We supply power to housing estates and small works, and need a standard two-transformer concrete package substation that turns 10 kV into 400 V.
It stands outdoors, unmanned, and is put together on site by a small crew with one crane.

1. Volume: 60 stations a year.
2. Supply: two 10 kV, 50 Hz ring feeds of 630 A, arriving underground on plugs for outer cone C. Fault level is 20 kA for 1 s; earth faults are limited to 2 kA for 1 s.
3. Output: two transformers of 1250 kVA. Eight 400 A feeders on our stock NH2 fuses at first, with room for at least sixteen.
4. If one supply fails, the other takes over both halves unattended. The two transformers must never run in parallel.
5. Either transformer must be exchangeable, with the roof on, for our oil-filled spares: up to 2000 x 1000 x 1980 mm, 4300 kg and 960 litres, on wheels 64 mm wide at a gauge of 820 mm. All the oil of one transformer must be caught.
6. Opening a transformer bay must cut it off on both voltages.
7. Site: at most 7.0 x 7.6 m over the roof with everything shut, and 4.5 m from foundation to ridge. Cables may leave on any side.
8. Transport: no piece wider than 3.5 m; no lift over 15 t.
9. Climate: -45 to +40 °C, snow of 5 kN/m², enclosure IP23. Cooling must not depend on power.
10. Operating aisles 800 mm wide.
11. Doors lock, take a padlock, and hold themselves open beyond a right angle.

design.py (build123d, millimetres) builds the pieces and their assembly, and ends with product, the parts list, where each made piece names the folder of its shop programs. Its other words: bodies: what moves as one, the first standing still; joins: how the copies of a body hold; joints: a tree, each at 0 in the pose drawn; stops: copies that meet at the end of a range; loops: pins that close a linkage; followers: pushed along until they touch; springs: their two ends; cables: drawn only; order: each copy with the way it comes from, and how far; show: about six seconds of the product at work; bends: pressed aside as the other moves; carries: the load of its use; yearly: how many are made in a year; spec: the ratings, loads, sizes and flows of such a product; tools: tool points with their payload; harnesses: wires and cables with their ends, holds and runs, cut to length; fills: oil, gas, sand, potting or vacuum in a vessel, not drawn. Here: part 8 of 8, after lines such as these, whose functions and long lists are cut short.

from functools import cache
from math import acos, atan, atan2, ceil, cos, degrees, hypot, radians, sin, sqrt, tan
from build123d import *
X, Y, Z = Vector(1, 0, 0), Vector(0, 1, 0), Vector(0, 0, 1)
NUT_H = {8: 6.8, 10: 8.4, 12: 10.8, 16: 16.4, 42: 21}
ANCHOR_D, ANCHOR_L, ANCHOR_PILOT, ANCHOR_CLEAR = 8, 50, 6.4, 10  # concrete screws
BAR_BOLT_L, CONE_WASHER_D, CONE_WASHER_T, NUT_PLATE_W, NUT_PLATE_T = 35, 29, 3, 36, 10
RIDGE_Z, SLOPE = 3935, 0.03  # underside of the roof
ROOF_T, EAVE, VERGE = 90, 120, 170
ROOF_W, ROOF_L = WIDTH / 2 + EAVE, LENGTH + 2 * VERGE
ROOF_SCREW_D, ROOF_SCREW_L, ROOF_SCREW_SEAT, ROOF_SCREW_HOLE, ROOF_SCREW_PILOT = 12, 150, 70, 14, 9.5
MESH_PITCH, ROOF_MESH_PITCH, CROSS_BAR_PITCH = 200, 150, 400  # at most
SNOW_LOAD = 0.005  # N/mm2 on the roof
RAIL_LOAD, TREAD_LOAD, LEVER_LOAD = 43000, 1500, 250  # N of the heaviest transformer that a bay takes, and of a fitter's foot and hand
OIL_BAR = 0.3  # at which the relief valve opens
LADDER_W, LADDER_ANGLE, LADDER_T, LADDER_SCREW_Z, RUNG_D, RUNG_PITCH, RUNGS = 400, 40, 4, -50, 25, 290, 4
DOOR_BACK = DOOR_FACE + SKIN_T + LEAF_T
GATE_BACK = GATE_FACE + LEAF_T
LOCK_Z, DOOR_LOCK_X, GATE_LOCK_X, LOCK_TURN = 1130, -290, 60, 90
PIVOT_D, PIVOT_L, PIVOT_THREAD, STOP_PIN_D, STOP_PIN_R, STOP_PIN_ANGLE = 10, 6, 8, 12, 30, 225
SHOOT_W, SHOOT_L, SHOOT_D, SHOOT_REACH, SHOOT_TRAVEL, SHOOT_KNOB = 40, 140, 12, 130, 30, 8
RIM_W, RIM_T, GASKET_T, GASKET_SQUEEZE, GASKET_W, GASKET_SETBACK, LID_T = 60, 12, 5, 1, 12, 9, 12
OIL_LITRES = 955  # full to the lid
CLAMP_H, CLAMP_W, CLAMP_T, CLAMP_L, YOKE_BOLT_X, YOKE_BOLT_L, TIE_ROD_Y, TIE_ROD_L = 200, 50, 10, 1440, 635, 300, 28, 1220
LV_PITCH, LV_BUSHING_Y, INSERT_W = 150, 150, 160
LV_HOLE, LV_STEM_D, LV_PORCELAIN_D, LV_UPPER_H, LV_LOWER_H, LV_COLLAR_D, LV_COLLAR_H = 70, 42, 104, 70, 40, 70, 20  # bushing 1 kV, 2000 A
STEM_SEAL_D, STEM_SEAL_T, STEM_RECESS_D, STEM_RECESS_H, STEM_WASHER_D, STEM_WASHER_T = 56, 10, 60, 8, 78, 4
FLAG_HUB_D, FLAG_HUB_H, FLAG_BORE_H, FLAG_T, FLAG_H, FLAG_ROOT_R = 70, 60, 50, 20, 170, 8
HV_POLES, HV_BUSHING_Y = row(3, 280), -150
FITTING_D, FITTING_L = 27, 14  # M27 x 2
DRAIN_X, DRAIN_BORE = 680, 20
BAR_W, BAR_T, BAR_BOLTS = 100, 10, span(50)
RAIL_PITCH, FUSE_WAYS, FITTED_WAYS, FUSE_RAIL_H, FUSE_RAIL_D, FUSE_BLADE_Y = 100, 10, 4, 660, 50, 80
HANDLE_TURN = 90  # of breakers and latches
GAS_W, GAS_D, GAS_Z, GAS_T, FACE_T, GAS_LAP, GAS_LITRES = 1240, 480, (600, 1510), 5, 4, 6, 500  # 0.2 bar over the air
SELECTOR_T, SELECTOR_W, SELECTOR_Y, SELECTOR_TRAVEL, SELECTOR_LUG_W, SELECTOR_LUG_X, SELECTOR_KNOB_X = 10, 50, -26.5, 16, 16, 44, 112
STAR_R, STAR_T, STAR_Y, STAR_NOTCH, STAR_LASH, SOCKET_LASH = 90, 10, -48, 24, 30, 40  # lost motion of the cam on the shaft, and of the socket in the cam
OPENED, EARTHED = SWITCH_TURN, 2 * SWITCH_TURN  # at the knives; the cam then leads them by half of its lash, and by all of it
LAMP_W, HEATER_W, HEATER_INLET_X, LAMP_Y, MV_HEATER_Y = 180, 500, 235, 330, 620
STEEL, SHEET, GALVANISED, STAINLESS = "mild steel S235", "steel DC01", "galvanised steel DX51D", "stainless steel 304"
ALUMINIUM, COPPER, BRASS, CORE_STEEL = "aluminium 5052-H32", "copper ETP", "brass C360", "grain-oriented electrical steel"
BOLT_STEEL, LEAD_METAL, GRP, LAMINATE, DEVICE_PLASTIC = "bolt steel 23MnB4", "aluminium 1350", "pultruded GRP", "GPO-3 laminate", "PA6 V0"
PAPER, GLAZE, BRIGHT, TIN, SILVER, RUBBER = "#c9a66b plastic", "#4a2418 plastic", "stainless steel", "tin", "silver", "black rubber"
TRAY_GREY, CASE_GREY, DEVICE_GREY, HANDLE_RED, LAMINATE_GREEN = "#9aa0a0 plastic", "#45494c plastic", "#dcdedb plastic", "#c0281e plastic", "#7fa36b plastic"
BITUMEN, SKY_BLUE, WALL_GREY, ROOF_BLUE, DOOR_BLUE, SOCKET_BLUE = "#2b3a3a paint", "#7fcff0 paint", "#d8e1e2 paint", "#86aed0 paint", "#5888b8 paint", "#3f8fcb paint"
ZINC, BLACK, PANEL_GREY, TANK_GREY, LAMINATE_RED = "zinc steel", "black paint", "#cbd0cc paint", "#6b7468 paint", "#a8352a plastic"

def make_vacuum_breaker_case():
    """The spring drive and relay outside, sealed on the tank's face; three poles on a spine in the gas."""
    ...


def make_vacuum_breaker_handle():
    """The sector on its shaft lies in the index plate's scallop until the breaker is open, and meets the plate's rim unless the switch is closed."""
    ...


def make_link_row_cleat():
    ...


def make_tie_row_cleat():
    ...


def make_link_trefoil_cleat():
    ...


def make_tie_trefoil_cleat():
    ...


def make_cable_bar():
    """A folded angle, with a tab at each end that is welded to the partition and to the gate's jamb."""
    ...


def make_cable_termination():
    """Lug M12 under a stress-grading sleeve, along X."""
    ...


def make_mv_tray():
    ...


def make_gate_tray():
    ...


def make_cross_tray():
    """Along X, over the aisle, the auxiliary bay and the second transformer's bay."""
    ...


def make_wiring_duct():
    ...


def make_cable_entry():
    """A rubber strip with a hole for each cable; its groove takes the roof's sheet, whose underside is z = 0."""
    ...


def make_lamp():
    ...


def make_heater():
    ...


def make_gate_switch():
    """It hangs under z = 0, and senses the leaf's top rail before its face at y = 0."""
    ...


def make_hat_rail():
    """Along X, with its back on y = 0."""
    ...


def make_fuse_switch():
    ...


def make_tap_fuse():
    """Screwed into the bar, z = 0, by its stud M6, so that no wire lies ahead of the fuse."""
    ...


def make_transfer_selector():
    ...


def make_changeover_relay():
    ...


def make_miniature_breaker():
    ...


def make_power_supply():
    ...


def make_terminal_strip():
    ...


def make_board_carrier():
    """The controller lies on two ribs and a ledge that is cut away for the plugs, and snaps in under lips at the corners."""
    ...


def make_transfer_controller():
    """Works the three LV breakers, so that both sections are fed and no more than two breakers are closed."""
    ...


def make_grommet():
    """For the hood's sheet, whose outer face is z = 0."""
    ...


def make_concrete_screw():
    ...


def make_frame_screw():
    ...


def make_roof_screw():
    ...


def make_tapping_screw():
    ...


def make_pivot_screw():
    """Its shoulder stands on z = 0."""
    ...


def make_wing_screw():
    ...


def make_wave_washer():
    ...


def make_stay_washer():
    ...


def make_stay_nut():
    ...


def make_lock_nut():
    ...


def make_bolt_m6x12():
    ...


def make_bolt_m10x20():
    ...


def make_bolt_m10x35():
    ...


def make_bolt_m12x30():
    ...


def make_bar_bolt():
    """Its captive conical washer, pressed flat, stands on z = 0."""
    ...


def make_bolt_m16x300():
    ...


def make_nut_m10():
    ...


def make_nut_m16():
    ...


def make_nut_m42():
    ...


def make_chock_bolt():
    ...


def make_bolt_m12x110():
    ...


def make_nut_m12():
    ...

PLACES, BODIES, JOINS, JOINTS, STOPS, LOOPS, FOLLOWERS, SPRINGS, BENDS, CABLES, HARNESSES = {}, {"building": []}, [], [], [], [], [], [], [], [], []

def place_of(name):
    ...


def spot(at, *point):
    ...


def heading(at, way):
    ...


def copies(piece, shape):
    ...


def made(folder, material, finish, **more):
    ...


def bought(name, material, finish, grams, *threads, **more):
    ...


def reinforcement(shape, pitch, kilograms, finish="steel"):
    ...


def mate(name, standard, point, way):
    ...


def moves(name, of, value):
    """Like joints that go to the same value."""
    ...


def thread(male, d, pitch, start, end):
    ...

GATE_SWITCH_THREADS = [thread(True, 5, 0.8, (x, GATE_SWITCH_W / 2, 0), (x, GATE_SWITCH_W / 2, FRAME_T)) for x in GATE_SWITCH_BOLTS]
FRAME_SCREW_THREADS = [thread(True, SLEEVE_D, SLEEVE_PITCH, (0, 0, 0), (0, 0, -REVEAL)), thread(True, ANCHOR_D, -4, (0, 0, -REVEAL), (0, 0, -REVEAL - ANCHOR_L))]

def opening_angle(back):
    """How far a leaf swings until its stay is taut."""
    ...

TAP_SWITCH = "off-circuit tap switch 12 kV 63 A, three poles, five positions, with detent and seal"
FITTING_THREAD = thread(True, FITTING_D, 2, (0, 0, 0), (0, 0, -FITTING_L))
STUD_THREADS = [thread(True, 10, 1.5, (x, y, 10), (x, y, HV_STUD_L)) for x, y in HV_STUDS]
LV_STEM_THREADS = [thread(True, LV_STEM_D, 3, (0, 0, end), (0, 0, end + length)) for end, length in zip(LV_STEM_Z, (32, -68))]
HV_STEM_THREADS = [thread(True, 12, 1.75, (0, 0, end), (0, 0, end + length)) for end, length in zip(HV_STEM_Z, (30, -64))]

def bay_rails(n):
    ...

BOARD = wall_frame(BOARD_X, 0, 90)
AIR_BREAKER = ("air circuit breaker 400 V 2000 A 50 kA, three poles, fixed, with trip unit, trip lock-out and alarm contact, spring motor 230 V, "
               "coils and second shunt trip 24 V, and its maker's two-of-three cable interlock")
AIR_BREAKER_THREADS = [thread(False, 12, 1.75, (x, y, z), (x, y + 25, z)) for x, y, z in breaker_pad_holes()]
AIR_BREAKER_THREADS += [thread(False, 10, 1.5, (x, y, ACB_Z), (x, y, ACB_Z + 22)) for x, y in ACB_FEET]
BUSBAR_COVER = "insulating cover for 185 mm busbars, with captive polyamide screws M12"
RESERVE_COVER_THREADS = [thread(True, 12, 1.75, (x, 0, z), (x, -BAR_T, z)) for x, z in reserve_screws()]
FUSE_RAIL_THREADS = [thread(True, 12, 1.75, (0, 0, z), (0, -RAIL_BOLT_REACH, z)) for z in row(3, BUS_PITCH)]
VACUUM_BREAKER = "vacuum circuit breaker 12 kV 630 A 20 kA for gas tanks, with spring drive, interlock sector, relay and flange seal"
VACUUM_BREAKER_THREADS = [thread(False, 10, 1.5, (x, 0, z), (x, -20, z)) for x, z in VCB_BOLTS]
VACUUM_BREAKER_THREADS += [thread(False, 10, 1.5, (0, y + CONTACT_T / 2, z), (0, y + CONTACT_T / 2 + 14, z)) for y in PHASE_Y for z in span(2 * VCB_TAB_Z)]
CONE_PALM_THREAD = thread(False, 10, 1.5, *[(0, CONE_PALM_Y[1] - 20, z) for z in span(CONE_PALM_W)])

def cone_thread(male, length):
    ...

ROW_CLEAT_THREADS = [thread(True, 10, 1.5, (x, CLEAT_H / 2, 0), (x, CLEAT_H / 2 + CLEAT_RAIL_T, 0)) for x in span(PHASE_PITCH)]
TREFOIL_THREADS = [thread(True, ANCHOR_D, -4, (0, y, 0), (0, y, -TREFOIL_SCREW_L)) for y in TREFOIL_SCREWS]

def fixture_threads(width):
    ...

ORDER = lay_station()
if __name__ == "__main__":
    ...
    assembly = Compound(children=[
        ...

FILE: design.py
        *copies("Vacuum breaker case", make_vacuum_breaker_case()),  # Vacuum breaker case
        *copies("Vacuum breaker handle", make_vacuum_breaker_handle()),  # Vacuum breaker handle
        *copies("Cable bar", make_cable_bar()),  # Cable bar
        *copies("Link row cleat", make_link_row_cleat()),  # Link row cleat
        *copies("Link trefoil cleat", make_link_trefoil_cleat()),  # Link trefoil cleat
        *copies("Tie row cleat", make_tie_row_cleat()),  # Tie row cleat
        *copies("Tie trefoil cleat", make_tie_trefoil_cleat()),  # Tie trefoil cleat
        *copies("Cable termination", make_cable_termination()),  # Cable termination
        *copies("MV tray", make_mv_tray()),  # MV tray
        *copies("Gate tray", make_gate_tray()),  # Gate tray
        *copies("Cross tray", make_cross_tray()),  # Cross tray
        *copies("Wiring duct", make_wiring_duct()),  # Wiring duct
        *copies("Cable entry", make_cable_entry()),  # Cable entry
        *copies("Lamp", make_lamp()),  # Lamp
        *copies("Heater", make_heater()),  # Heater
        *copies("Gate switch", make_gate_switch()),  # Gate switch
        *copies("Hat rail", make_hat_rail()),  # Hat rail
        *copies("Fuse switch", make_fuse_switch()),  # Fuse switch
        *copies("Transfer selector", make_transfer_selector()),  # Transfer selector
        *copies("Tap fuse", make_tap_fuse()),  # Tap fuse
        *copies("Changeover relay", make_changeover_relay()),  # Changeover relay
        *copies("Miniature breaker", make_miniature_breaker()),  # Miniature breaker
        *copies("Power supply", make_power_supply()),  # Power supply
        *copies("Terminal strip", make_terminal_strip()),  # Terminal strip
        *copies("Board carrier", make_board_carrier()),  # Board carrier
        *copies("Transfer controller", make_transfer_controller()),  # Transfer controller
        *copies("Grommet", make_grommet()),  # Grommet
        *copies("Concrete screw", make_concrete_screw()),  # Concrete screw
        *copies("Frame screw", make_frame_screw()),  # Frame screw
        *copies("Roof screw", make_roof_screw()),  # Roof screw
        *copies("Tapping screw", make_tapping_screw()),  # Tapping screw
        *copies("Pivot screw", make_pivot_screw()),  # Pivot screw
        *copies("Wing screw", make_wing_screw()),  # Wing screw
        *copies("Wave washer", make_wave_washer()),  # Wave washer
        *copies("Stay washer", make_stay_washer()),  # Stay washer
        *copies("Stay nut", make_stay_nut()),  # Stay nut
        *copies("Lock nut", make_lock_nut()),  # Lock nut
        *copies("Bolt M6x12", make_bolt_m6x12()),  # Bolt M6x12
        *copies("Bolt M10x20", make_bolt_m10x20()),  # Bolt M10x20
        *copies("Bolt M10x35", make_bolt_m10x35()),  # Bolt M10x35
        *copies("Bolt M12x30", make_bolt_m12x30()),  # Bolt M12x30
        *copies("Bar bolt", make_bar_bolt()),  # Bar bolt
        *copies("Bolt M16x300", make_bolt_m16x300()),  # Bolt M16x300
        *copies("Nut M10", make_nut_m10()),  # Nut M10
        *copies("Nut M16", make_nut_m16()),  # Nut M16
        *copies("Nut M42", make_nut_m42()),  # Nut M42
        *copies("Chock bolt", make_chock_bolt()),  # Chock bolt
        *copies("Bolt M12x110", make_bolt_m12x110()),  # Bolt M12x110
        *copies("Nut M12", make_nut_m12()),  # Nut M12
    ])

DOORS, BAYS = ("MV door", "LV door"), (1, 2)
product = {
    "name": "Two-transformer concrete block substation 2 x 1250 kVA",
    "yearly": 60,
    "pieces": {
        "Basement": made("basement", "concrete", BITUMEN),
        "Basement cage": reinforcement("basket 2900 x 6410 x 1360, with four weld plates", MESH_PITCH, 232),
        "MV floor mesh": reinforcement("sheet 2930 x 6440, with ten bars of 20, ten weld plates, four lifting anchors and four painted lifting sockets", MESH_PITCH, 255, SOCKET_BLUE),
        "Transformer floor mesh": reinforcement("sheet 2930 x 6440, with eight bars of 16, eight of 20, ten weld plates, four lifting anchors and six painted lifting sockets", MESH_PITCH, 290, SOCKET_BLUE),
        "MV wall cage": reinforcement("cage 2930 x 6440 x 2125, one doorway, with six weld plates and six lifting anchors", MESH_PITCH, 215),
        "Transformer wall cage": reinforcement("cage 2930 x 6440 x 2125, three doorways, with six weld plates and six lifting anchors", MESH_PITCH, 170),
        "Roof mesh": reinforcement("sheet 3030 x 6750, dished 45, with three bars of 16 and four lifting anchors", ROOF_MESH_PITCH, 160),
        "Base seal": bought("EPDM sealing band 20 x 10", "rubber EPDM", RUBBER, 4300),
        "MV floor": made("mv_floor", "concrete", SKY_BLUE),
        "Transformer floor": made("transformer_floor", "concrete", SKY_BLUE),
        "MV walls": made("mv_walls", "concrete", WALL_GREY),
        "Transformer walls": made("transformer_walls", "concrete", WALL_GREY),
        "Roof slab": made("roof_slab", "concrete", ROOF_BLUE),
        "Roof membrane": bought("EPDM roofing membrane 1.5, cut to 6225 x 6825", "rubber EPDM", RUBBER, 73000),
        "Roof sheet": made("roof_sheet", GALVANISED, ROOF_BLUE),
        "Right front verge sheet": made("right_front_verge_sheet", GALVANISED, ROOF_BLUE),
        "Right rear verge sheet": made("right_rear_verge_sheet", GALVANISED, ROOF_BLUE),
        "Left front verge sheet": made("left_front_verge_sheet", GALVANISED, ROOF_BLUE),
        "Left rear verge sheet": made("left_rear_verge_sheet", GALVANISED, ROOF_BLUE),
        "Ridge cap": made("ridge_cap", GALVANISED, ROOF_BLUE),
        "Joint cover": made("joint_cover", GALVANISED, WALL_GREY),
        "Hatch lid": made("hatch_lid", STEEL, ZINC),
        "Ladder": bought("galvanised shaft ladder 400 x 1430 with four rungs, for 150 kg", STEEL, ZINC, 13000),
        "Oil pan": made("oil_pan", STEEL, BLACK),
        "Oil pan end": made("oil_pan_end", STEEL, BLACK),
        "Transformer rail": made("transformer_rail", STEEL, BLACK),
        "Wheel stop": made("wheel_stop", STEEL, BLACK),
        "Partition panel": made("partition_panel", GALVANISED, ZINC),
        "Front partition panel": made("front_partition_panel", GALVANISED, ZINC),
        "Rear partition panel": made("rear_partition_panel", GALVANISED, ZINC),
        "Bay partition": made("bay_partition", GALVANISED, ZINC),
        "Tray partition panel": made("tray_partition_panel", GALVANISED, ZINC),
        "Access plate": made("access_plate", GALVANISED, ZINC),
        "Link partition panel": made("link_partition_panel", GALVANISED, ZINC),
        "Lower link cleat": made("lower_link_cleat", LAMINATE, LAMINATE_RED),
        "Upper link cleat": made("upper_link_cleat", LAMINATE, LAMINATE_RED),
        "Side earth strip": made("side_earth_strip", STEEL, BLACK),
        "Rear earth strip": made("rear_earth_strip", STEEL, BLACK),
        "Corner earth strip": made("corner_earth_strip", STEEL, BLACK),
        "MV gable earth strip": made("mv_gable_earth_strip", STEEL, BLACK),
        "LV gable earth strip": made("lv_gable_earth_strip", STEEL, BLACK),
        "Pier earth strip": made("pier_earth_strip", STEEL, BLACK),
        "Gate earth strip": made("gate_earth_strip", STEEL, BLACK),
        "Earth terminal": made("earth_terminal", STEEL, DOOR_BLUE),
        "Earth boss": made("earth_boss", STEEL, PANEL_GREY),
        "Earth sign": made("earth_sign", ALUMINIUM, "#e08a35 paint"),
        "Left door jamb": made("left_door_jamb", STEEL, DOOR_BLUE),
        "Right door jamb": made("right_door_jamb", STEEL, DOOR_BLUE),
        "Door head": made("door_head", STEEL, DOOR_BLUE),
        "Door sill": made("door_sill", STEEL, DOOR_BLUE),
        "Left gate jamb": made("left_gate_jamb", STEEL, DOOR_BLUE),
        "Right gate jamb": made("right_gate_jamb", STEEL, DOOR_BLUE),
        "Gate head": made("gate_head", STEEL, DOOR_BLUE),
        "Gate sill": made("gate_sill", STEEL, DOOR_BLUE),
        "Door skin": made("door_skin", SHEET, DOOR_BLUE),
        "Door panel": made("door_panel", SHEET, DOOR_BLUE),
        "Louvred door panel": made("louvred_door_panel", SHEET, DOOR_BLUE),
        "Door stile": made("door_stile", STEEL, DOOR_BLUE),
        "Door rail": made("door_rail", STEEL, DOOR_BLUE),
        "Door lock rail": made("door_lock_rail", STEEL, DOOR_BLUE),
        "Door seal": bought("self-adhesive EPDM foam strip 12 x 10 x 5250", "foam", RUBBER, 100),
        "Door handle": made("door_handle", STEEL, DOOR_BLUE),
        "Gate hinge stile": made("gate_hinge_stile", STEEL, DOOR_BLUE),
        "Gate meeting stile": made("gate_meeting_stile", STEEL, DOOR_BLUE),
        "Gate lock stile": made("gate_lock_stile", STEEL, DOOR_BLUE),
        "Gate top rail": made("gate_top_rail", STEEL, DOOR_BLUE),
        "Gate bottom rail": made("gate_bottom_rail", STEEL, DOOR_BLUE),
        "Gate middle rail": made("gate_middle_rail", STEEL, DOOR_BLUE),
        "Gate lock block": made("gate_lock_block", STEEL, DOOR_BLUE),
        "Louvre slat": made("louvre_slat", SHEET, DOOR_BLUE),
        "Short louvre slat": made("short_louvre_slat", SHEET, DOOR_BLUE),
        "Gate screen": made("gate_screen", GALVANISED, "#1c2a44 paint"),
        "Name plate": made("name_plate", ALUMINIUM, "white paint"),
        "Rating plate": made("rating_plate", ALUMINIUM, "white paint"),
        "Warning sign": made("warning_sign", ALUMINIUM, "#f0ad30 paint"),
        "Padlock lug": made("padlock_lug", STEEL, DOOR_BLUE),
        "Hinge pin half": bought("weld-on hinge 170 x 22 with stainless pin", STEEL, DOOR_BLUE, 310),
        "Hinge socket half": bought("weld-on hinge 170 x 22 with stainless pin", STEEL, DOOR_BLUE, 240),
        "Lock bush": made("lock_bush", STEEL, DOOR_BLUE),
        "Lock spindle": made("lock_spindle", STAINLESS, BRIGHT),
        "Lock cam": made("lock_cam", STEEL, ZINC),
        "Lock stop pin": made("lock_stop_pin", STEEL, DOOR_BLUE),
        "Upper lock rod": made("upper_lock_rod", STEEL, ZINC),
        "Lower lock rod": made("lower_lock_rod", STEEL, ZINC),
        "Door rod guide": made("door_rod_guide", STEEL, DOOR_BLUE),
        "Gate rod guide": made("gate_rod_guide", STEEL, DOOR_BLUE),
        "Rod keeper": made("rod_keeper", STEEL, DOOR_BLUE),
        "Gate keeper": made("gate_keeper", STEEL, DOOR_BLUE),
        "Tongue striker": made("tongue_striker", STEEL, DOOR_BLUE),
        "Shoot bolt case": bought("weld-on shoot bolt 12 mm with friction spring", STEEL, ZINC, 420),
        "Shoot bolt": bought("weld-on shoot bolt 12 mm with friction spring", STEEL, ZINC, 160),
        "Stay": made("stay", STEEL, ZINC),
        "Stay lug": made("stay_lug", STEEL, DOOR_BLUE),
        "Stay post": made("stay_post", STEEL, DOOR_BLUE),
        "Barrier bar": made("barrier_bar", "pine", "#c8281e paint"),
        "Barrier bracket": made("barrier_bracket", STEEL, DOOR_BLUE),
        "Transformer wheel": made("transformer_wheel", "steel C45", BLACK),
        "Wheel axle": made("wheel_axle", "structural steel S355", TANK_GREY),
        "Carriage beam": made("carriage_beam", STEEL, TANK_GREY),
        "Tank floor": made("tank_floor", STEEL, TANK_GREY),
        "Tank side wall": made("tank_side_wall", STEEL, TANK_GREY),
        "Tank end wall": made("tank_end_wall", STEEL, TANK_GREY),
        "Tank rim": made("tank_rim", STEEL, TANK_GREY),
        "Lid gasket": bought("flat gasket 1562 x 622 x 5, 12 wide, low-temperature NBR for -45 C", "rubber NBR", RUBBER, 320),
        "Tank lid": made("tank_lid", STEEL, TANK_GREY),
        "Lid insert": made("lid_insert", STAINLESS, BRIGHT),
        "Lifting lug": made("lifting_lug", STEEL, TANK_GREY),
        "Drain valve": bought("weld-on oil drain and sampling valve, bore 20, with cap and seal", STEEL, TANK_GREY, 750),
        "Relief valve": bought("filler pipe M27 x 2 with pressure relief valve 0.3 bar and seal", "brass CW617N", "brass", 900, FITTING_THREAD),
        "Oil level gauge": bought("float oil level gauge M27 x 2 with seal", "brass CW617N", "brass", 450, FITTING_THREAD),
        "Oil thermometer": bought("dial thermometer 120 C in a pocket M27 x 2 with seal", STAINLESS, BRIGHT, 400, FITTING_THREAD),
        "Core yoke": made("core_yoke", CORE_STEEL, "steel"),
        "Outer limb": made("outer_limb", CORE_STEEL, "steel"),
        "Middle limb": made("middle_limb", CORE_STEEL, "steel"),
        "Core foot": made("core_foot", STEEL, "steel"),
        "Yoke wrap": bought("pressboard channel 256 x 253 x 3, cut to 900", "laminated pressboard", PAPER, 2450),
        "Yoke clamp": made("yoke_clamp", STEEL, "steel"),
        "Tie rod": bought("hexagon-head tie rod M16 x 1220, 8.8", BOLT_STEEL, "steel", 1960, thread(True, 16, 2, (0, 0, 60 - TIE_ROD_L), (0, 0, -TIE_ROD_L))),
        "Lead rail": made("lead_rail", "densified wood", "beech"),
        "Lead frame": made("lead_frame", "laminated pressboard", PAPER),
        "Coil ring": made("coil_ring", "laminated pressboard", PAPER),
        "Core tube": made("core_tube", "insulation winding", PAPER),
        "LV winding": made("lv_winding", "aluminium winding", "aluminium"),
        "Winding barrier": made("winding_barrier", "insulation winding", PAPER),
        "HV winding": made("hv_winding", "aluminium winding", PAPER),
        "Phase lead L1": made("phase_lead_l1", LEAD_METAL, TIN),
        "Phase lead L2": made("phase_lead_l2", LEAD_METAL, TIN),
        "Phase lead L3": made("phase_lead_l3", LEAD_METAL, TIN),
        "Finish lead": made("finish_lead", LEAD_METAL, "aluminium"),
        "Star lead": made("star_lead", LEAD_METAL, TIN),
        "Bushing gasket": bought("flat sealing ring 72 x 104 x 5, low-temperature NBR for -45 C", "rubber NBR", RUBBER, 28),
        "LV gasket": bought("flat gasket 554 x 104 x 5 with four holes of 66.5, low-temperature NBR for -45 C", "rubber NBR", RUBBER, 260),
        "LV outer porcelain": made("lv_outer_porcelain", "porcelain", GLAZE),
        "LV inner porcelain": made("lv_inner_porcelain", "porcelain", GLAZE),
        "LV stem": made("lv_stem", COPPER, TIN, threads=LV_STEM_THREADS),
        "Stem seal": bought("sealing ring 41.5 x 56 x 10, low-temperature NBR for -45 C", "rubber NBR", RUBBER, 14),
        "Cap seal": bought("flat sealing ring 12 x 28 x 5, low-temperature NBR for -45 C", "rubber NBR", RUBBER, 3),
        "Stem nut": bought("hexagon nut M42 x 3 with captive conical washer", "brass CW617N", "brass", 510, thread(False, 42, 3, (0, 0, STEM_WASHER_T), (0, 0, STEM_WASHER_T + NUT_H[42]))),
        "LV flag": made("lv_flag", "brass CC754S", TIN, threads=[thread(False, LV_STEM_D, 3, (0, 0, 0), (0, 0, FLAG_BORE_H - 5))]),
        "HV porcelain": made("hv_porcelain", "porcelain", GLAZE),
        "HV stem": made("hv_stem", "brass C260", "brass", threads=HV_STEM_THREADS),
        "Bushing cap": made("bushing_cap", BRASS, "brass"),
        "Bushing clamp": made("bushing_clamp", ALUMINIUM, "aluminium"),
        "Stud ring": bought("weld-on ring with four studs M10 x 50 on 123, for a bushing of 250 A", STEEL, "steel", 350, *STUD_THREADS),
        "Tap switch case": bought(TAP_SWITCH, "PA6-GF30", "black plastic", 2200, thread(True, 42, 3, (0, 0, 0), (0, 0, 35))),
        "Tap switch knob": bought(TAP_SWITCH, "PA6-GF30", HANDLE_RED, 120),
        "Board end wall": made("board_end_wall", GALVANISED, ZINC),
        "Board divider": made("board_divider", GALVANISED, ZINC),
        "Board roof": made("board_roof", GALVANISED, ZINC),
        "Entry board roof": made("entry_board_roof", GALVANISED, ZINC),
        "Breaker shelf": made("breaker_shelf", GALVANISED, ZINC),
        "Long latch rail": made("long_latch_rail", STEEL, PANEL_GREY),
        "Short latch rail": made("short_latch_rail", STEEL, PANEL_GREY),
        "Auxiliary plate": made("auxiliary_plate", GALVANISED, ZINC),
        "Busbar support": made("busbar_support", LAMINATE, LAMINATE_RED),
        "First section busbar": made("first_section_busbar", COPPER, "copper"),
        "Second section busbar": made("second_section_busbar", COPPER, "copper"),
        "Neutral busbar": made("neutral_busbar", COPPER, "copper"),
        "Dropper L1": made("dropper_l1", COPPER, TIN),
        "Dropper L2": made("dropper_l2", COPPER, TIN),
        "Dropper L3": made("dropper_l3", COPPER, TIN),
        "Neutral dropper": made("neutral_dropper", COPPER, TIN),
        "Riser L1": made("riser_l1", COPPER, "copper"),
        "Riser L2": made("riser_l2", COPPER, "copper"),
        "Riser L3": made("riser_l3", COPPER, "copper"),
        "Tie bar L1": made("tie_bar_l1", COPPER, "copper"),
        "Tie bar L2": made("tie_bar_l2", COPPER, "copper"),
        "Tie bar L3": made("tie_bar_l3", COPPER, "copper"),
        "LV link": made("lv_link", COPPER, TIN),
        "Link braid": bought("braided copper connector 1000 mm2, 490 long, with pressed palms 100 x 10", COPPER, TIN, 4500),
        "Nut plate": made("nut_plate", STEEL, ZINC),
        "Air breaker case": bought(AIR_BREAKER, "BMC", CASE_GREY, 62000, *AIR_BREAKER_THREADS),
        "Air breaker handle": bought(AIR_BREAKER, "PA6-GF30 V0", HANDLE_RED, 150),
        "Current transformer": bought("current transformer 2000/5 A for bar 100 x 10, with bar clamp and fused voltage tap", "PC V0", "black plastic", 800),
        "Fuse rail": bought("NH2 fuse rail 400 A for 185 mm busbars, with captive bolts M12", "BMC", CASE_GREY, 3800, *FUSE_RAIL_THREADS),
        "NH2 fuse": bought("NH2 fuse link 500 V 400 A gG", "ceramic steatite", "white plastic", 620),
        "Fuse shroud": bought("snap-on shroud for an NH2 fuse rail", "PC V0", "clear", 650),
        "Reserve cover": bought(f"{BUSBAR_COVER}, cut to 351", "PC V0", CASE_GREY, 900, *RESERVE_COVER_THREADS),
        "Short reserve cover": bought(f"{BUSBAR_COVER}, cut to 323", "PC V0", CASE_GREY, 840, *RESERVE_COVER_THREADS),
        "Coupler cover": made("coupler_cover", SHEET, PANEL_GREY),
        "Incomer cover": made("incomer_cover", SHEET, PANEL_GREY),
        "Meter bracket": made("meter_bracket", GALVANISED, ZINC),
        "Panel meter": bought("panel meter 96 x 96, 400 V 5 A, with undervoltage contact", "PC V0", "black plastic", 400),
        "Right board door": made("right_board_door", SHEET, PANEL_GREY),
        "Left board door": made("left_board_door", SHEET, PANEL_GREY),
        "Board hinge frame half": bought("weld-on continuous hinge 1800 x 10 with stop", STEEL, PANEL_GREY, 900),
        "End hinge frame half": bought("weld-on continuous hinge 1800 x 10 with stop", STEEL, PANEL_GREY, 900),
        "Board hinge door half": bought("weld-on continuous hinge 1800 x 10 with stop", STEEL, PANEL_GREY, 400),
        "Latch case": bought("weld-in quarter-turn latch with square 7", STEEL, ZINC, 130),
        "Latch tongue": bought("weld-in quarter-turn latch with square 7", STEEL, ZINC, 60),
        "Gas tank face": made("gas_tank_face", STAINLESS, BRIGHT),
        "Gas tank shell": made("gas_tank_shell", STAINLESS, BRIGHT),
        "Gas tank end": made("gas_tank_end", STAINLESS, BRIGHT),
        "Gas tank bulkhead": made("gas_tank_bulkhead", STAINLESS, BRIGHT),
        "Bursting disc": bought("weld-on bursting disc DN 100, 2 bar", STAINLESS, BRIGHT, 400),
        "Arc duct": made("arc_duct", STEEL, PANEL_GREY),
        "Gas gauge": bought("gas density gauge 63 with filling valve and seal, M12 x 1", STAINLESS, BRIGHT, 350, thread(True, 12, 1, (0, 0, 0), (0, 0, -10))),
        "Stand wall": made("stand_wall", STEEL, PANEL_GREY),
        "Cleat rail": made("cleat_rail", STEEL, PANEL_GREY),
        "Cable box cover": made("cable_box_cover", SHEET, PANEL_GREY),
        "Interlock bar": made("interlock_bar", STEEL, ZINC),
        "Short interlock bar": made("short_interlock_bar", STEEL, ZINC),
        "Selector slide": made("selector_slide", "structural steel S355", ZINC),
        "Selector lug": made("selector_lug", "structural steel S355", ZINC),
        "Drive buffer": made("drive_buffer", "rubber PU", RUBBER),
        "Buffer holder": made("buffer_holder", STAINLESS, BRIGHT),
        "Mechanism hood": made("mechanism_hood", SHEET, PANEL_GREY),
        "Cone bushing": bought("weld-in bushing 12 kV 630 A, outer cone C, epoxy on a stainless flange", STAINLESS, GLAZE, 2100, cone_thread(False, 29), CONE_PALM_THREAD),
        "Tee connector": bought("screened tee connector 12 kV 630 A for outer cone C, with stud M16", "rubber EPDM", RUBBER, 2200, cone_thread(True, 25)),
        "Pivot strap L1": made("pivot_strap_l1", COPPER, SILVER),
        "Pivot strap L2": made("pivot_strap_l2", COPPER, SILVER),
        "Pivot strap L3": made("pivot_strap_l3", COPPER, SILVER),
        "Breaker strap L1": made("breaker_strap_l1", COPPER, SILVER),
        "Breaker strap L2": made("breaker_strap_l2", COPPER, SILVER),
        "Breaker strap L3": made("breaker_strap_l3", COPPER, SILVER),
        "Breaker contact": made("breaker_contact", COPPER, SILVER),
        "MV busbar": made("mv_busbar", COPPER, SILVER),
        "Busbar spacer": made("busbar_spacer", "G10 laminate", LAMINATE_GREEN),
        "Strap brace": made("strap_brace", "cast epoxy", GLAZE),
        "Arc chute": made("arc_chute", "ceramic C410", "#d9cdb4 plastic"),
        "Switch knife": made("switch_knife", "copper CuCr1Zr", SILVER),
        "Contact spring": made("contact_spring", "stainless spring steel 301", BRIGHT),
        "Earthing comb": made("earthing_comb", COPPER, SILVER),
        "Switch rotor": made("switch_rotor", "G10 laminate", LAMINATE_GREEN),
        "Bearing bar": made("bearing_bar", STAINLESS, BRIGHT),
        "Bearing block": made("bearing_block", STAINLESS, BRIGHT),
        "Shaft gland": made("shaft_gland", STAINLESS, BRIGHT),
        "Drive shaft": made("drive_shaft", "steel C45", "chrome"),
        "Shaft seal": bought("O-ring 20 x 3 EPDM", "rubber EPDM", RUBBER, 1),
        "Star cam": made("star_cam", "alloy steel 42CrMo4", "blackened steel"),
        "Index plate": made("index_plate", "alloy steel 42CrMo4", "blackened steel"),
        "Drive socket": made("drive_socket", "steel C45", "blackened steel"),
        "Plunger": made("plunger", "alloy steel 42CrMo4", "blackened steel"),
        "Plunger guide": made("plunger_guide", STAINLESS, BRIGHT),
        "Plunger spring": made("plunger_spring", "spring steel", "steel"),
        "Switch lever": made("switch_lever", STEEL, ZINC),

        "Vacuum breaker case": bought(VACUUM_BREAKER, "cast epoxy", CASE_GREY, 38000, *VACUUM_BREAKER_THREADS),
        "Vacuum breaker handle": bought(VACUUM_BREAKER, "PA6-GF30 V0", HANDLE_RED, 100),
        "Cable bar": made("cable_bar", STEEL, PANEL_GREY),
        "Link row cleat": bought("cable cleat for three cores of 28 at 110, 50 kA peak, with captive bolts M10", "PA6-GF30 V0", "black plastic", 850, *ROW_CLEAT_THREADS),
        "Link trefoil cleat": bought("trefoil cable cleat for three cores of 28, 50 kA peak, with captive concrete screws 8", "PA6-GF30 V0", "black plastic", 550, *TREFOIL_THREADS),
        "Tie row cleat": bought("cable cleat for three cores of 34 at 110, 50 kA peak, with captive bolts M10", "PA6-GF30 V0", "black plastic", 850, *ROW_CLEAT_THREADS),
        "Tie trefoil cleat": bought("trefoil cable cleat for three cores of 34, 50 kA peak, with captive concrete screws 8", "PA6-GF30 V0", "black plastic", 550, *TREFOIL_THREADS),
        "Cable termination": bought("indoor cable termination 12 kV 95 mm2 with lug M12", COPPER, LAMINATE_RED, 450),
        "MV tray": made("mv_tray", GRP, TRAY_GREY),
        "Gate tray": made("gate_tray", GRP, TRAY_GREY),
        "Cross tray": made("cross_tray", GRP, TRAY_GREY),
        "Wiring duct": made("wiring_duct", GRP, TRAY_GREY),
        "Cable entry": bought("snap-in cable entry grommet 190 x 24 for ten cables", "rubber EPDM", RUBBER, 45),
        "Lamp": bought("LED bulkhead lamp 230 V 18 W with presence sensor and wall screws, IP54", "PC V0", "white plastic", 600, *fixture_threads(LAMP_W)),
        "Heater": bought("wall convector heater 230 V 1000 W with thermostat, thermal cut-out and wall screws", SHEET, "white paint", 3250, *fixture_threads(HEATER_W)),
        "Gate switch": bought("inductive proximity switch 24 V, two-wire, break contact, 8 mm, with captive screws M5", "PBT-GF30 V0", "#e0b020 plastic", 80, *GATE_SWITCH_THREADS),
        "Hat rail": bought("DIN rail 35 x 7.5 x 490", GALVANISED, ZINC, 180),
        "Fuse switch": bought("fuse switch 10 x 38, two poles, with fuses 16 A, for DIN rail", DEVICE_PLASTIC, DEVICE_GREY, 140),
        "Transfer selector": bought("selector switch automatic-hand 20 A, two poles, padlockable, for DIN rail", DEVICE_PLASTIC, DEVICE_GREY, 110),
        "Tap fuse": bought("busbar fuse holder with stud M6 and fuse 10 x 38, 500 V 20 A gG, 120 kA", DEVICE_PLASTIC, "black plastic", 45, thread(True, 6, 1, (0, 0, 0), (0, 0, 1 - BAR_T))),
        "Changeover relay": bought("automatic changeover relay 230 V 16 A, two poles, for DIN rail", DEVICE_PLASTIC, DEVICE_GREY, 320),
        "Miniature breaker": bought("miniature circuit breaker 230 V C10, two poles, for DIN rail", DEVICE_PLASTIC, DEVICE_GREY, 230),
        "Power supply": bought("buffered power supply 230 V to 24 V 4 A, for DIN rail", DEVICE_PLASTIC, DEVICE_GREY, 450),
        "Terminal strip": bought("terminal strip, 30 three-wire terminals of 4 mm2 with bridges and earth feet, for DIN rail", DEVICE_PLASTIC, TRAY_GREY, 330),
        "Board carrier": bought("circuit board carrier 160 x 72 for DIN rail", DEVICE_PLASTIC, LAMINATE_GREEN, 70),
        "Transfer controller": made("transfer_controller", "FR4", "#1f6b3a plastic"),
        "Grommet": bought("cable grommet 8 x 12 x 1.5", "rubber EPDM", RUBBER, 1),
        "Concrete screw": bought("hexagon-head concrete screw 8 x 50", BOLT_STEEL, ZINC, 25, thread(True, ANCHOR_D, -4, (0, 0, 0), (0, 0, -ANCHOR_L))),
        "Frame screw": bought("concrete screw 8 x 63 in an adjusting sleeve M16 x 1.5 for door frames", BOLT_STEEL, ZINC, 45, *FRAME_SCREW_THREADS),
        "Roof screw": bought("hexagon-head concrete screw 12 x 150", BOLT_STEEL, ZINC, 150, thread(True, ROOF_SCREW_D, -6, (0, 0, -ROOF_SCREW_SEAT), (0, 0, -ROOF_SCREW_L))),
        "Tapping screw": {"bought": "TAPPING 4.8x16"},
        "Pivot screw": bought("shoulder screw 10 x 6, M8, with locking patch", STAINLESS, BRIGHT, 18, thread(True, PIVOT_THREAD, 1.25, (0, 0, 0), (0, 0, -8))),
        "Wing screw": bought("wing screw DIN 316 M6 x 10", STEEL, ZINC, 10, thread(True, 6, 1, (0, 0, 0), (0, 0, -10))),
        "Wave washer": bought("wave spring washer 17 x 30, of strip 0.6, free height 3", "stainless spring steel 301", BRIGHT, 2.3),
        "Stay washer": bought("wave spring washer 10.5 x 20, of strip 0.5, free height 2", "stainless spring steel 301", BRIGHT, 1),
        "Stay nut": bought("self-locking flange nut DIN 6927 M8", BOLT_STEEL, ZINC, 7, thread(False, PIVOT_THREAD, 1.25, (0, 0, 0), (0, 0, 8))),
        "Lock nut": {"bought": "ISO7040 M10"},
        "Bolt M6x12": {"bought": "ISO4017 M6x12"},
        "Bolt M10x20": {"bought": "ISO4017 M10x20"},
        "Bolt M10x35": {"bought": "ISO4017 M10x35"},
        "Bolt M12x30": {"bought": "ISO4017 M12x30"},
        "Bar bolt": bought("hexagon bolt M12 x 35, 8.8, with captive conical washer", BOLT_STEEL, ZINC, 58, thread(True, 12, 1.75, (0, 0, 0), (0, 0, CONE_WASHER_T - BAR_BOLT_L))),
        "Bolt M16x300": bought("hexagon bolt M16 x 300, 8.8", BOLT_STEEL, "steel", 510, thread(True, 16, 2, (0, 0, 57 - YOKE_BOLT_L), (0, 0, -YOKE_BOLT_L))),
        "Nut M10": {"bought": "ISO4032 M10"},
        "Nut M16": bought("all-metal self-locking nut ISO 7042 M16", BOLT_STEEL, "steel", 38, thread(False, 16, 2, (0, 0, 0), (0, 0, NUT_H[16]))),
        "Nut M42": bought("thin hexagon nut M42 x 3", "brass CW617N", "brass", 400, thread(False, 42, 3, (0, 0, 0), (0, 0, NUT_H[42]))),
        "Chock bolt": {"bought": "ISO4017 M12x90"},
        "Bolt M12x110": {"bought": "ISO4017 M12x110"},
        "Nut M12": {"bought": "ISO4032 M12"},
    },
    "bodies": BODIES,
    "joins": JOINS,
    "joints": JOINTS,
    "stops": STOPS,
    "loops": LOOPS,
    "followers": FOLLOWERS,
    "springs": SPRINGS,
    "bends": BENDS,
    # Supplies. Two 10 kV rings of 630 A end on the free cones of the ring ways; their cables belong to the site.
    # Each MV breaker feeds its transformer, 10 kV 72 A, by "Link" 1 or 2; "Tie" joins the two units, 630 A. The screens are earthed in the cable boxes.
    # Each transformer feeds a section, 400 V 1804 A, by four braids and bars 100 x 10; the 400 A feeders belong to the site.
    # "Supply" 1 and 2 tap L3 and N before each incomer, 230 V 10 A, through a fuse of 20 A on the bar to a fuse switch of 16 A; the changeover relay takes the one that is live.
    # Breaker "light", 0.4 A: four lamps with presence sensors, by "Aisle lamp", "MV lamp" and "Bay lamp" 1 and 2.
    # Breaker "heat", 8.8 A: two heaters with thermostats, by "Aisle heater" and "MV heater".
    # Breaker "control": the buffered supply of 24 V 4 A, for the transfer controller and the gate switches, and the three spring motors, 230 V 0.9 A, by "Motor" 1 to 3.
    # "Gate supply" 1 or 2 takes 24 V to its "Gate switch", the switch's return to the trip terminals, and these back to the supply.
    # A gate that opens so trips its MV breaker, by "Trip" 1 or 2, and its LV incomer, by "Intertrip" 1 or 2.
    # A transformer is earthed by its switch, which lies on the cable's side of the breaker, so that a trip leaves the earth on.
    # The controller reads each meter's undervoltage contact by "Meter" 1 and 2, and works the coils by "Breaker" 1 and 2 and "Coupler".
    # Each breaker's alarm contact lies across its "closed" contact, so that no transfer is made on to a section that has tripped on a fault.
    # The selector, set to hand, takes the supply off the controller and its coils; the gate trips stay, and the Bowden cables bar a third breaker from closing.
    # The meters take current, 5 A, and voltage from the current transformers by "Metering".
    # Each core lies in pressboard, and is earthed once, to its upper clamp.
    # Leaves, tanks, ring main units, the LV board and its neutral are bonded to the earth strip; the board's doors carry nothing live.
    "harnesses": HARNESSES,
    "cables": CABLES,
    "order": ORDER,
    "fills": [*[{"in": f"Tank floor-{n}", "of": "mineral oil", "litres": OIL_LITRES} for n in BAYS],
              *[{"in": f"Gas tank shell-{n}", "of": "SF6 gas", "litres": GAS_LITRES} for n in BAYS]],
    "carries": [{"on": [f"Roof slab-{n}"], "newtons": round(SNOW_LOAD * ROOF_W * ROOF_L, -2)} for n in (1, 2)]
    + [{"on": bay_rails(n), "newtons": RAIL_LOAD} for n in BAYS],
    "spec": {
        "size": [2 * ROOF_W, ROOF_L, RIDGE_Z + ROOF_T],
        "grams": 72_000_000,  # an estimate, with the oil
        "volts": 10000, "amps": 72, "hz": 50, "ka": 20, "bil_kv": 75, "watts_lost": 30000, "cooling": "ONAN", "ip": "IP23", "celsius": [-45, 40], "use": "outdoor",
        "hot": {f"Heater-{n}": 85 for n in (1, 2)},
        "mates": [
            ["Cone bushing-1", "cone C"],
            ["Cable termination-1", "lug M12"],
            ["HV porcelain-1", "bushing 24/250"],
            ["LV outer porcelain-1", "bushing 1/2000"],
            mate("Lid insert-1", "tank hole 1/2000", (LV_PITCH / 2, 0, LID_T), Z),
            mate("Tank lid-1", "tank hole 24/250", (HV_POLES[0], HV_BUSHING_Y, LID_T), Z),
            ["Link braid-1", "bar end 100"],
            ["Current transformer-1", "CT window 100"],
            ["NH2 fuse-1", "NH2 fuse"],
            mate("Fuse rail-1", "NH2 base", (0, FUSE_BLADE_Y, 0), Z),
            ["Panel meter-1", "meter 96"],
            ["Meter bracket-1", "cutout 96"],
            ["Hat rail-1", "DIN rail"],
            ["Miniature breaker-1", "DIN foot"],
        ],
        "swap": {"pull": heading(BOARD, Y), "grip": "NH2 fuse-1", "release": "sprung jaws", "live": True, "tools": True},
        "flows": [{"of": "mineral oil", "bar": OIL_BAR, "in": spot(place_of(f"Relief valve-{n}"), 0, 0, -FITTING_L - 5), "out": spot(place_of(f"Drain valve-{n}"), 0, 0, 2), "bore": DRAIN_BORE - 5} for n in BAYS],
        "loads": [{"on": "Hatch lid-1", "newtons": TREAD_LOAD}, {"on": "Ladder-1", "newtons": TREAD_LOAD, "at": spot(place_of("Ladder-1"), 0, LADDER_ANGLE / 2, RUNG_PITCH + RUNG_D / 2)},
                  {"joint": "ring switch 1", "newtons": LEVER_LOAD}, {"joint": "transformer switch 1", "newtons": LEVER_LOAD}],
    },
    "show": [
        {"move": moves("{} lock", DOORS, LOCK_TURN), "seconds": 0.7},
        {"move": moves("{}", DOORS, opening_angle(DOOR_BACK)) | moves("LV breaker {}", BAYS, HANDLE_TURN) | moves("MV breaker {}", BAYS, HANDLE_TURN), "seconds": 1.5},
        {"move": moves("transformer switch {}", BAYS, OPENED) | moves("transformer switch {} cam", BAYS, STAR_LASH / 2), "seconds": 0.5},
        {"move": moves("transformer switch {} selector", BAYS, SELECTOR_TRAVEL), "seconds": 0.3},
        {"move": moves("transformer switch {}", BAYS, EARTHED) | moves("transformer switch {} cam", BAYS, STAR_LASH) | moves("gate {} lock", BAYS, LOCK_TURN), "seconds": 0.6},
        {"move": moves("gate {} right leaf", BAYS, opening_angle(GATE_BACK)) | moves("gate {} lower bolt", BAYS, SHOOT_TRAVEL) | moves("gate {} upper bolt", BAYS, SHOOT_TRAVEL), "seconds": 1.5},
        {"move": moves("gate {} left leaf", BAYS, opening_angle(GATE_BACK)), "seconds": 1.5},
    ],
}
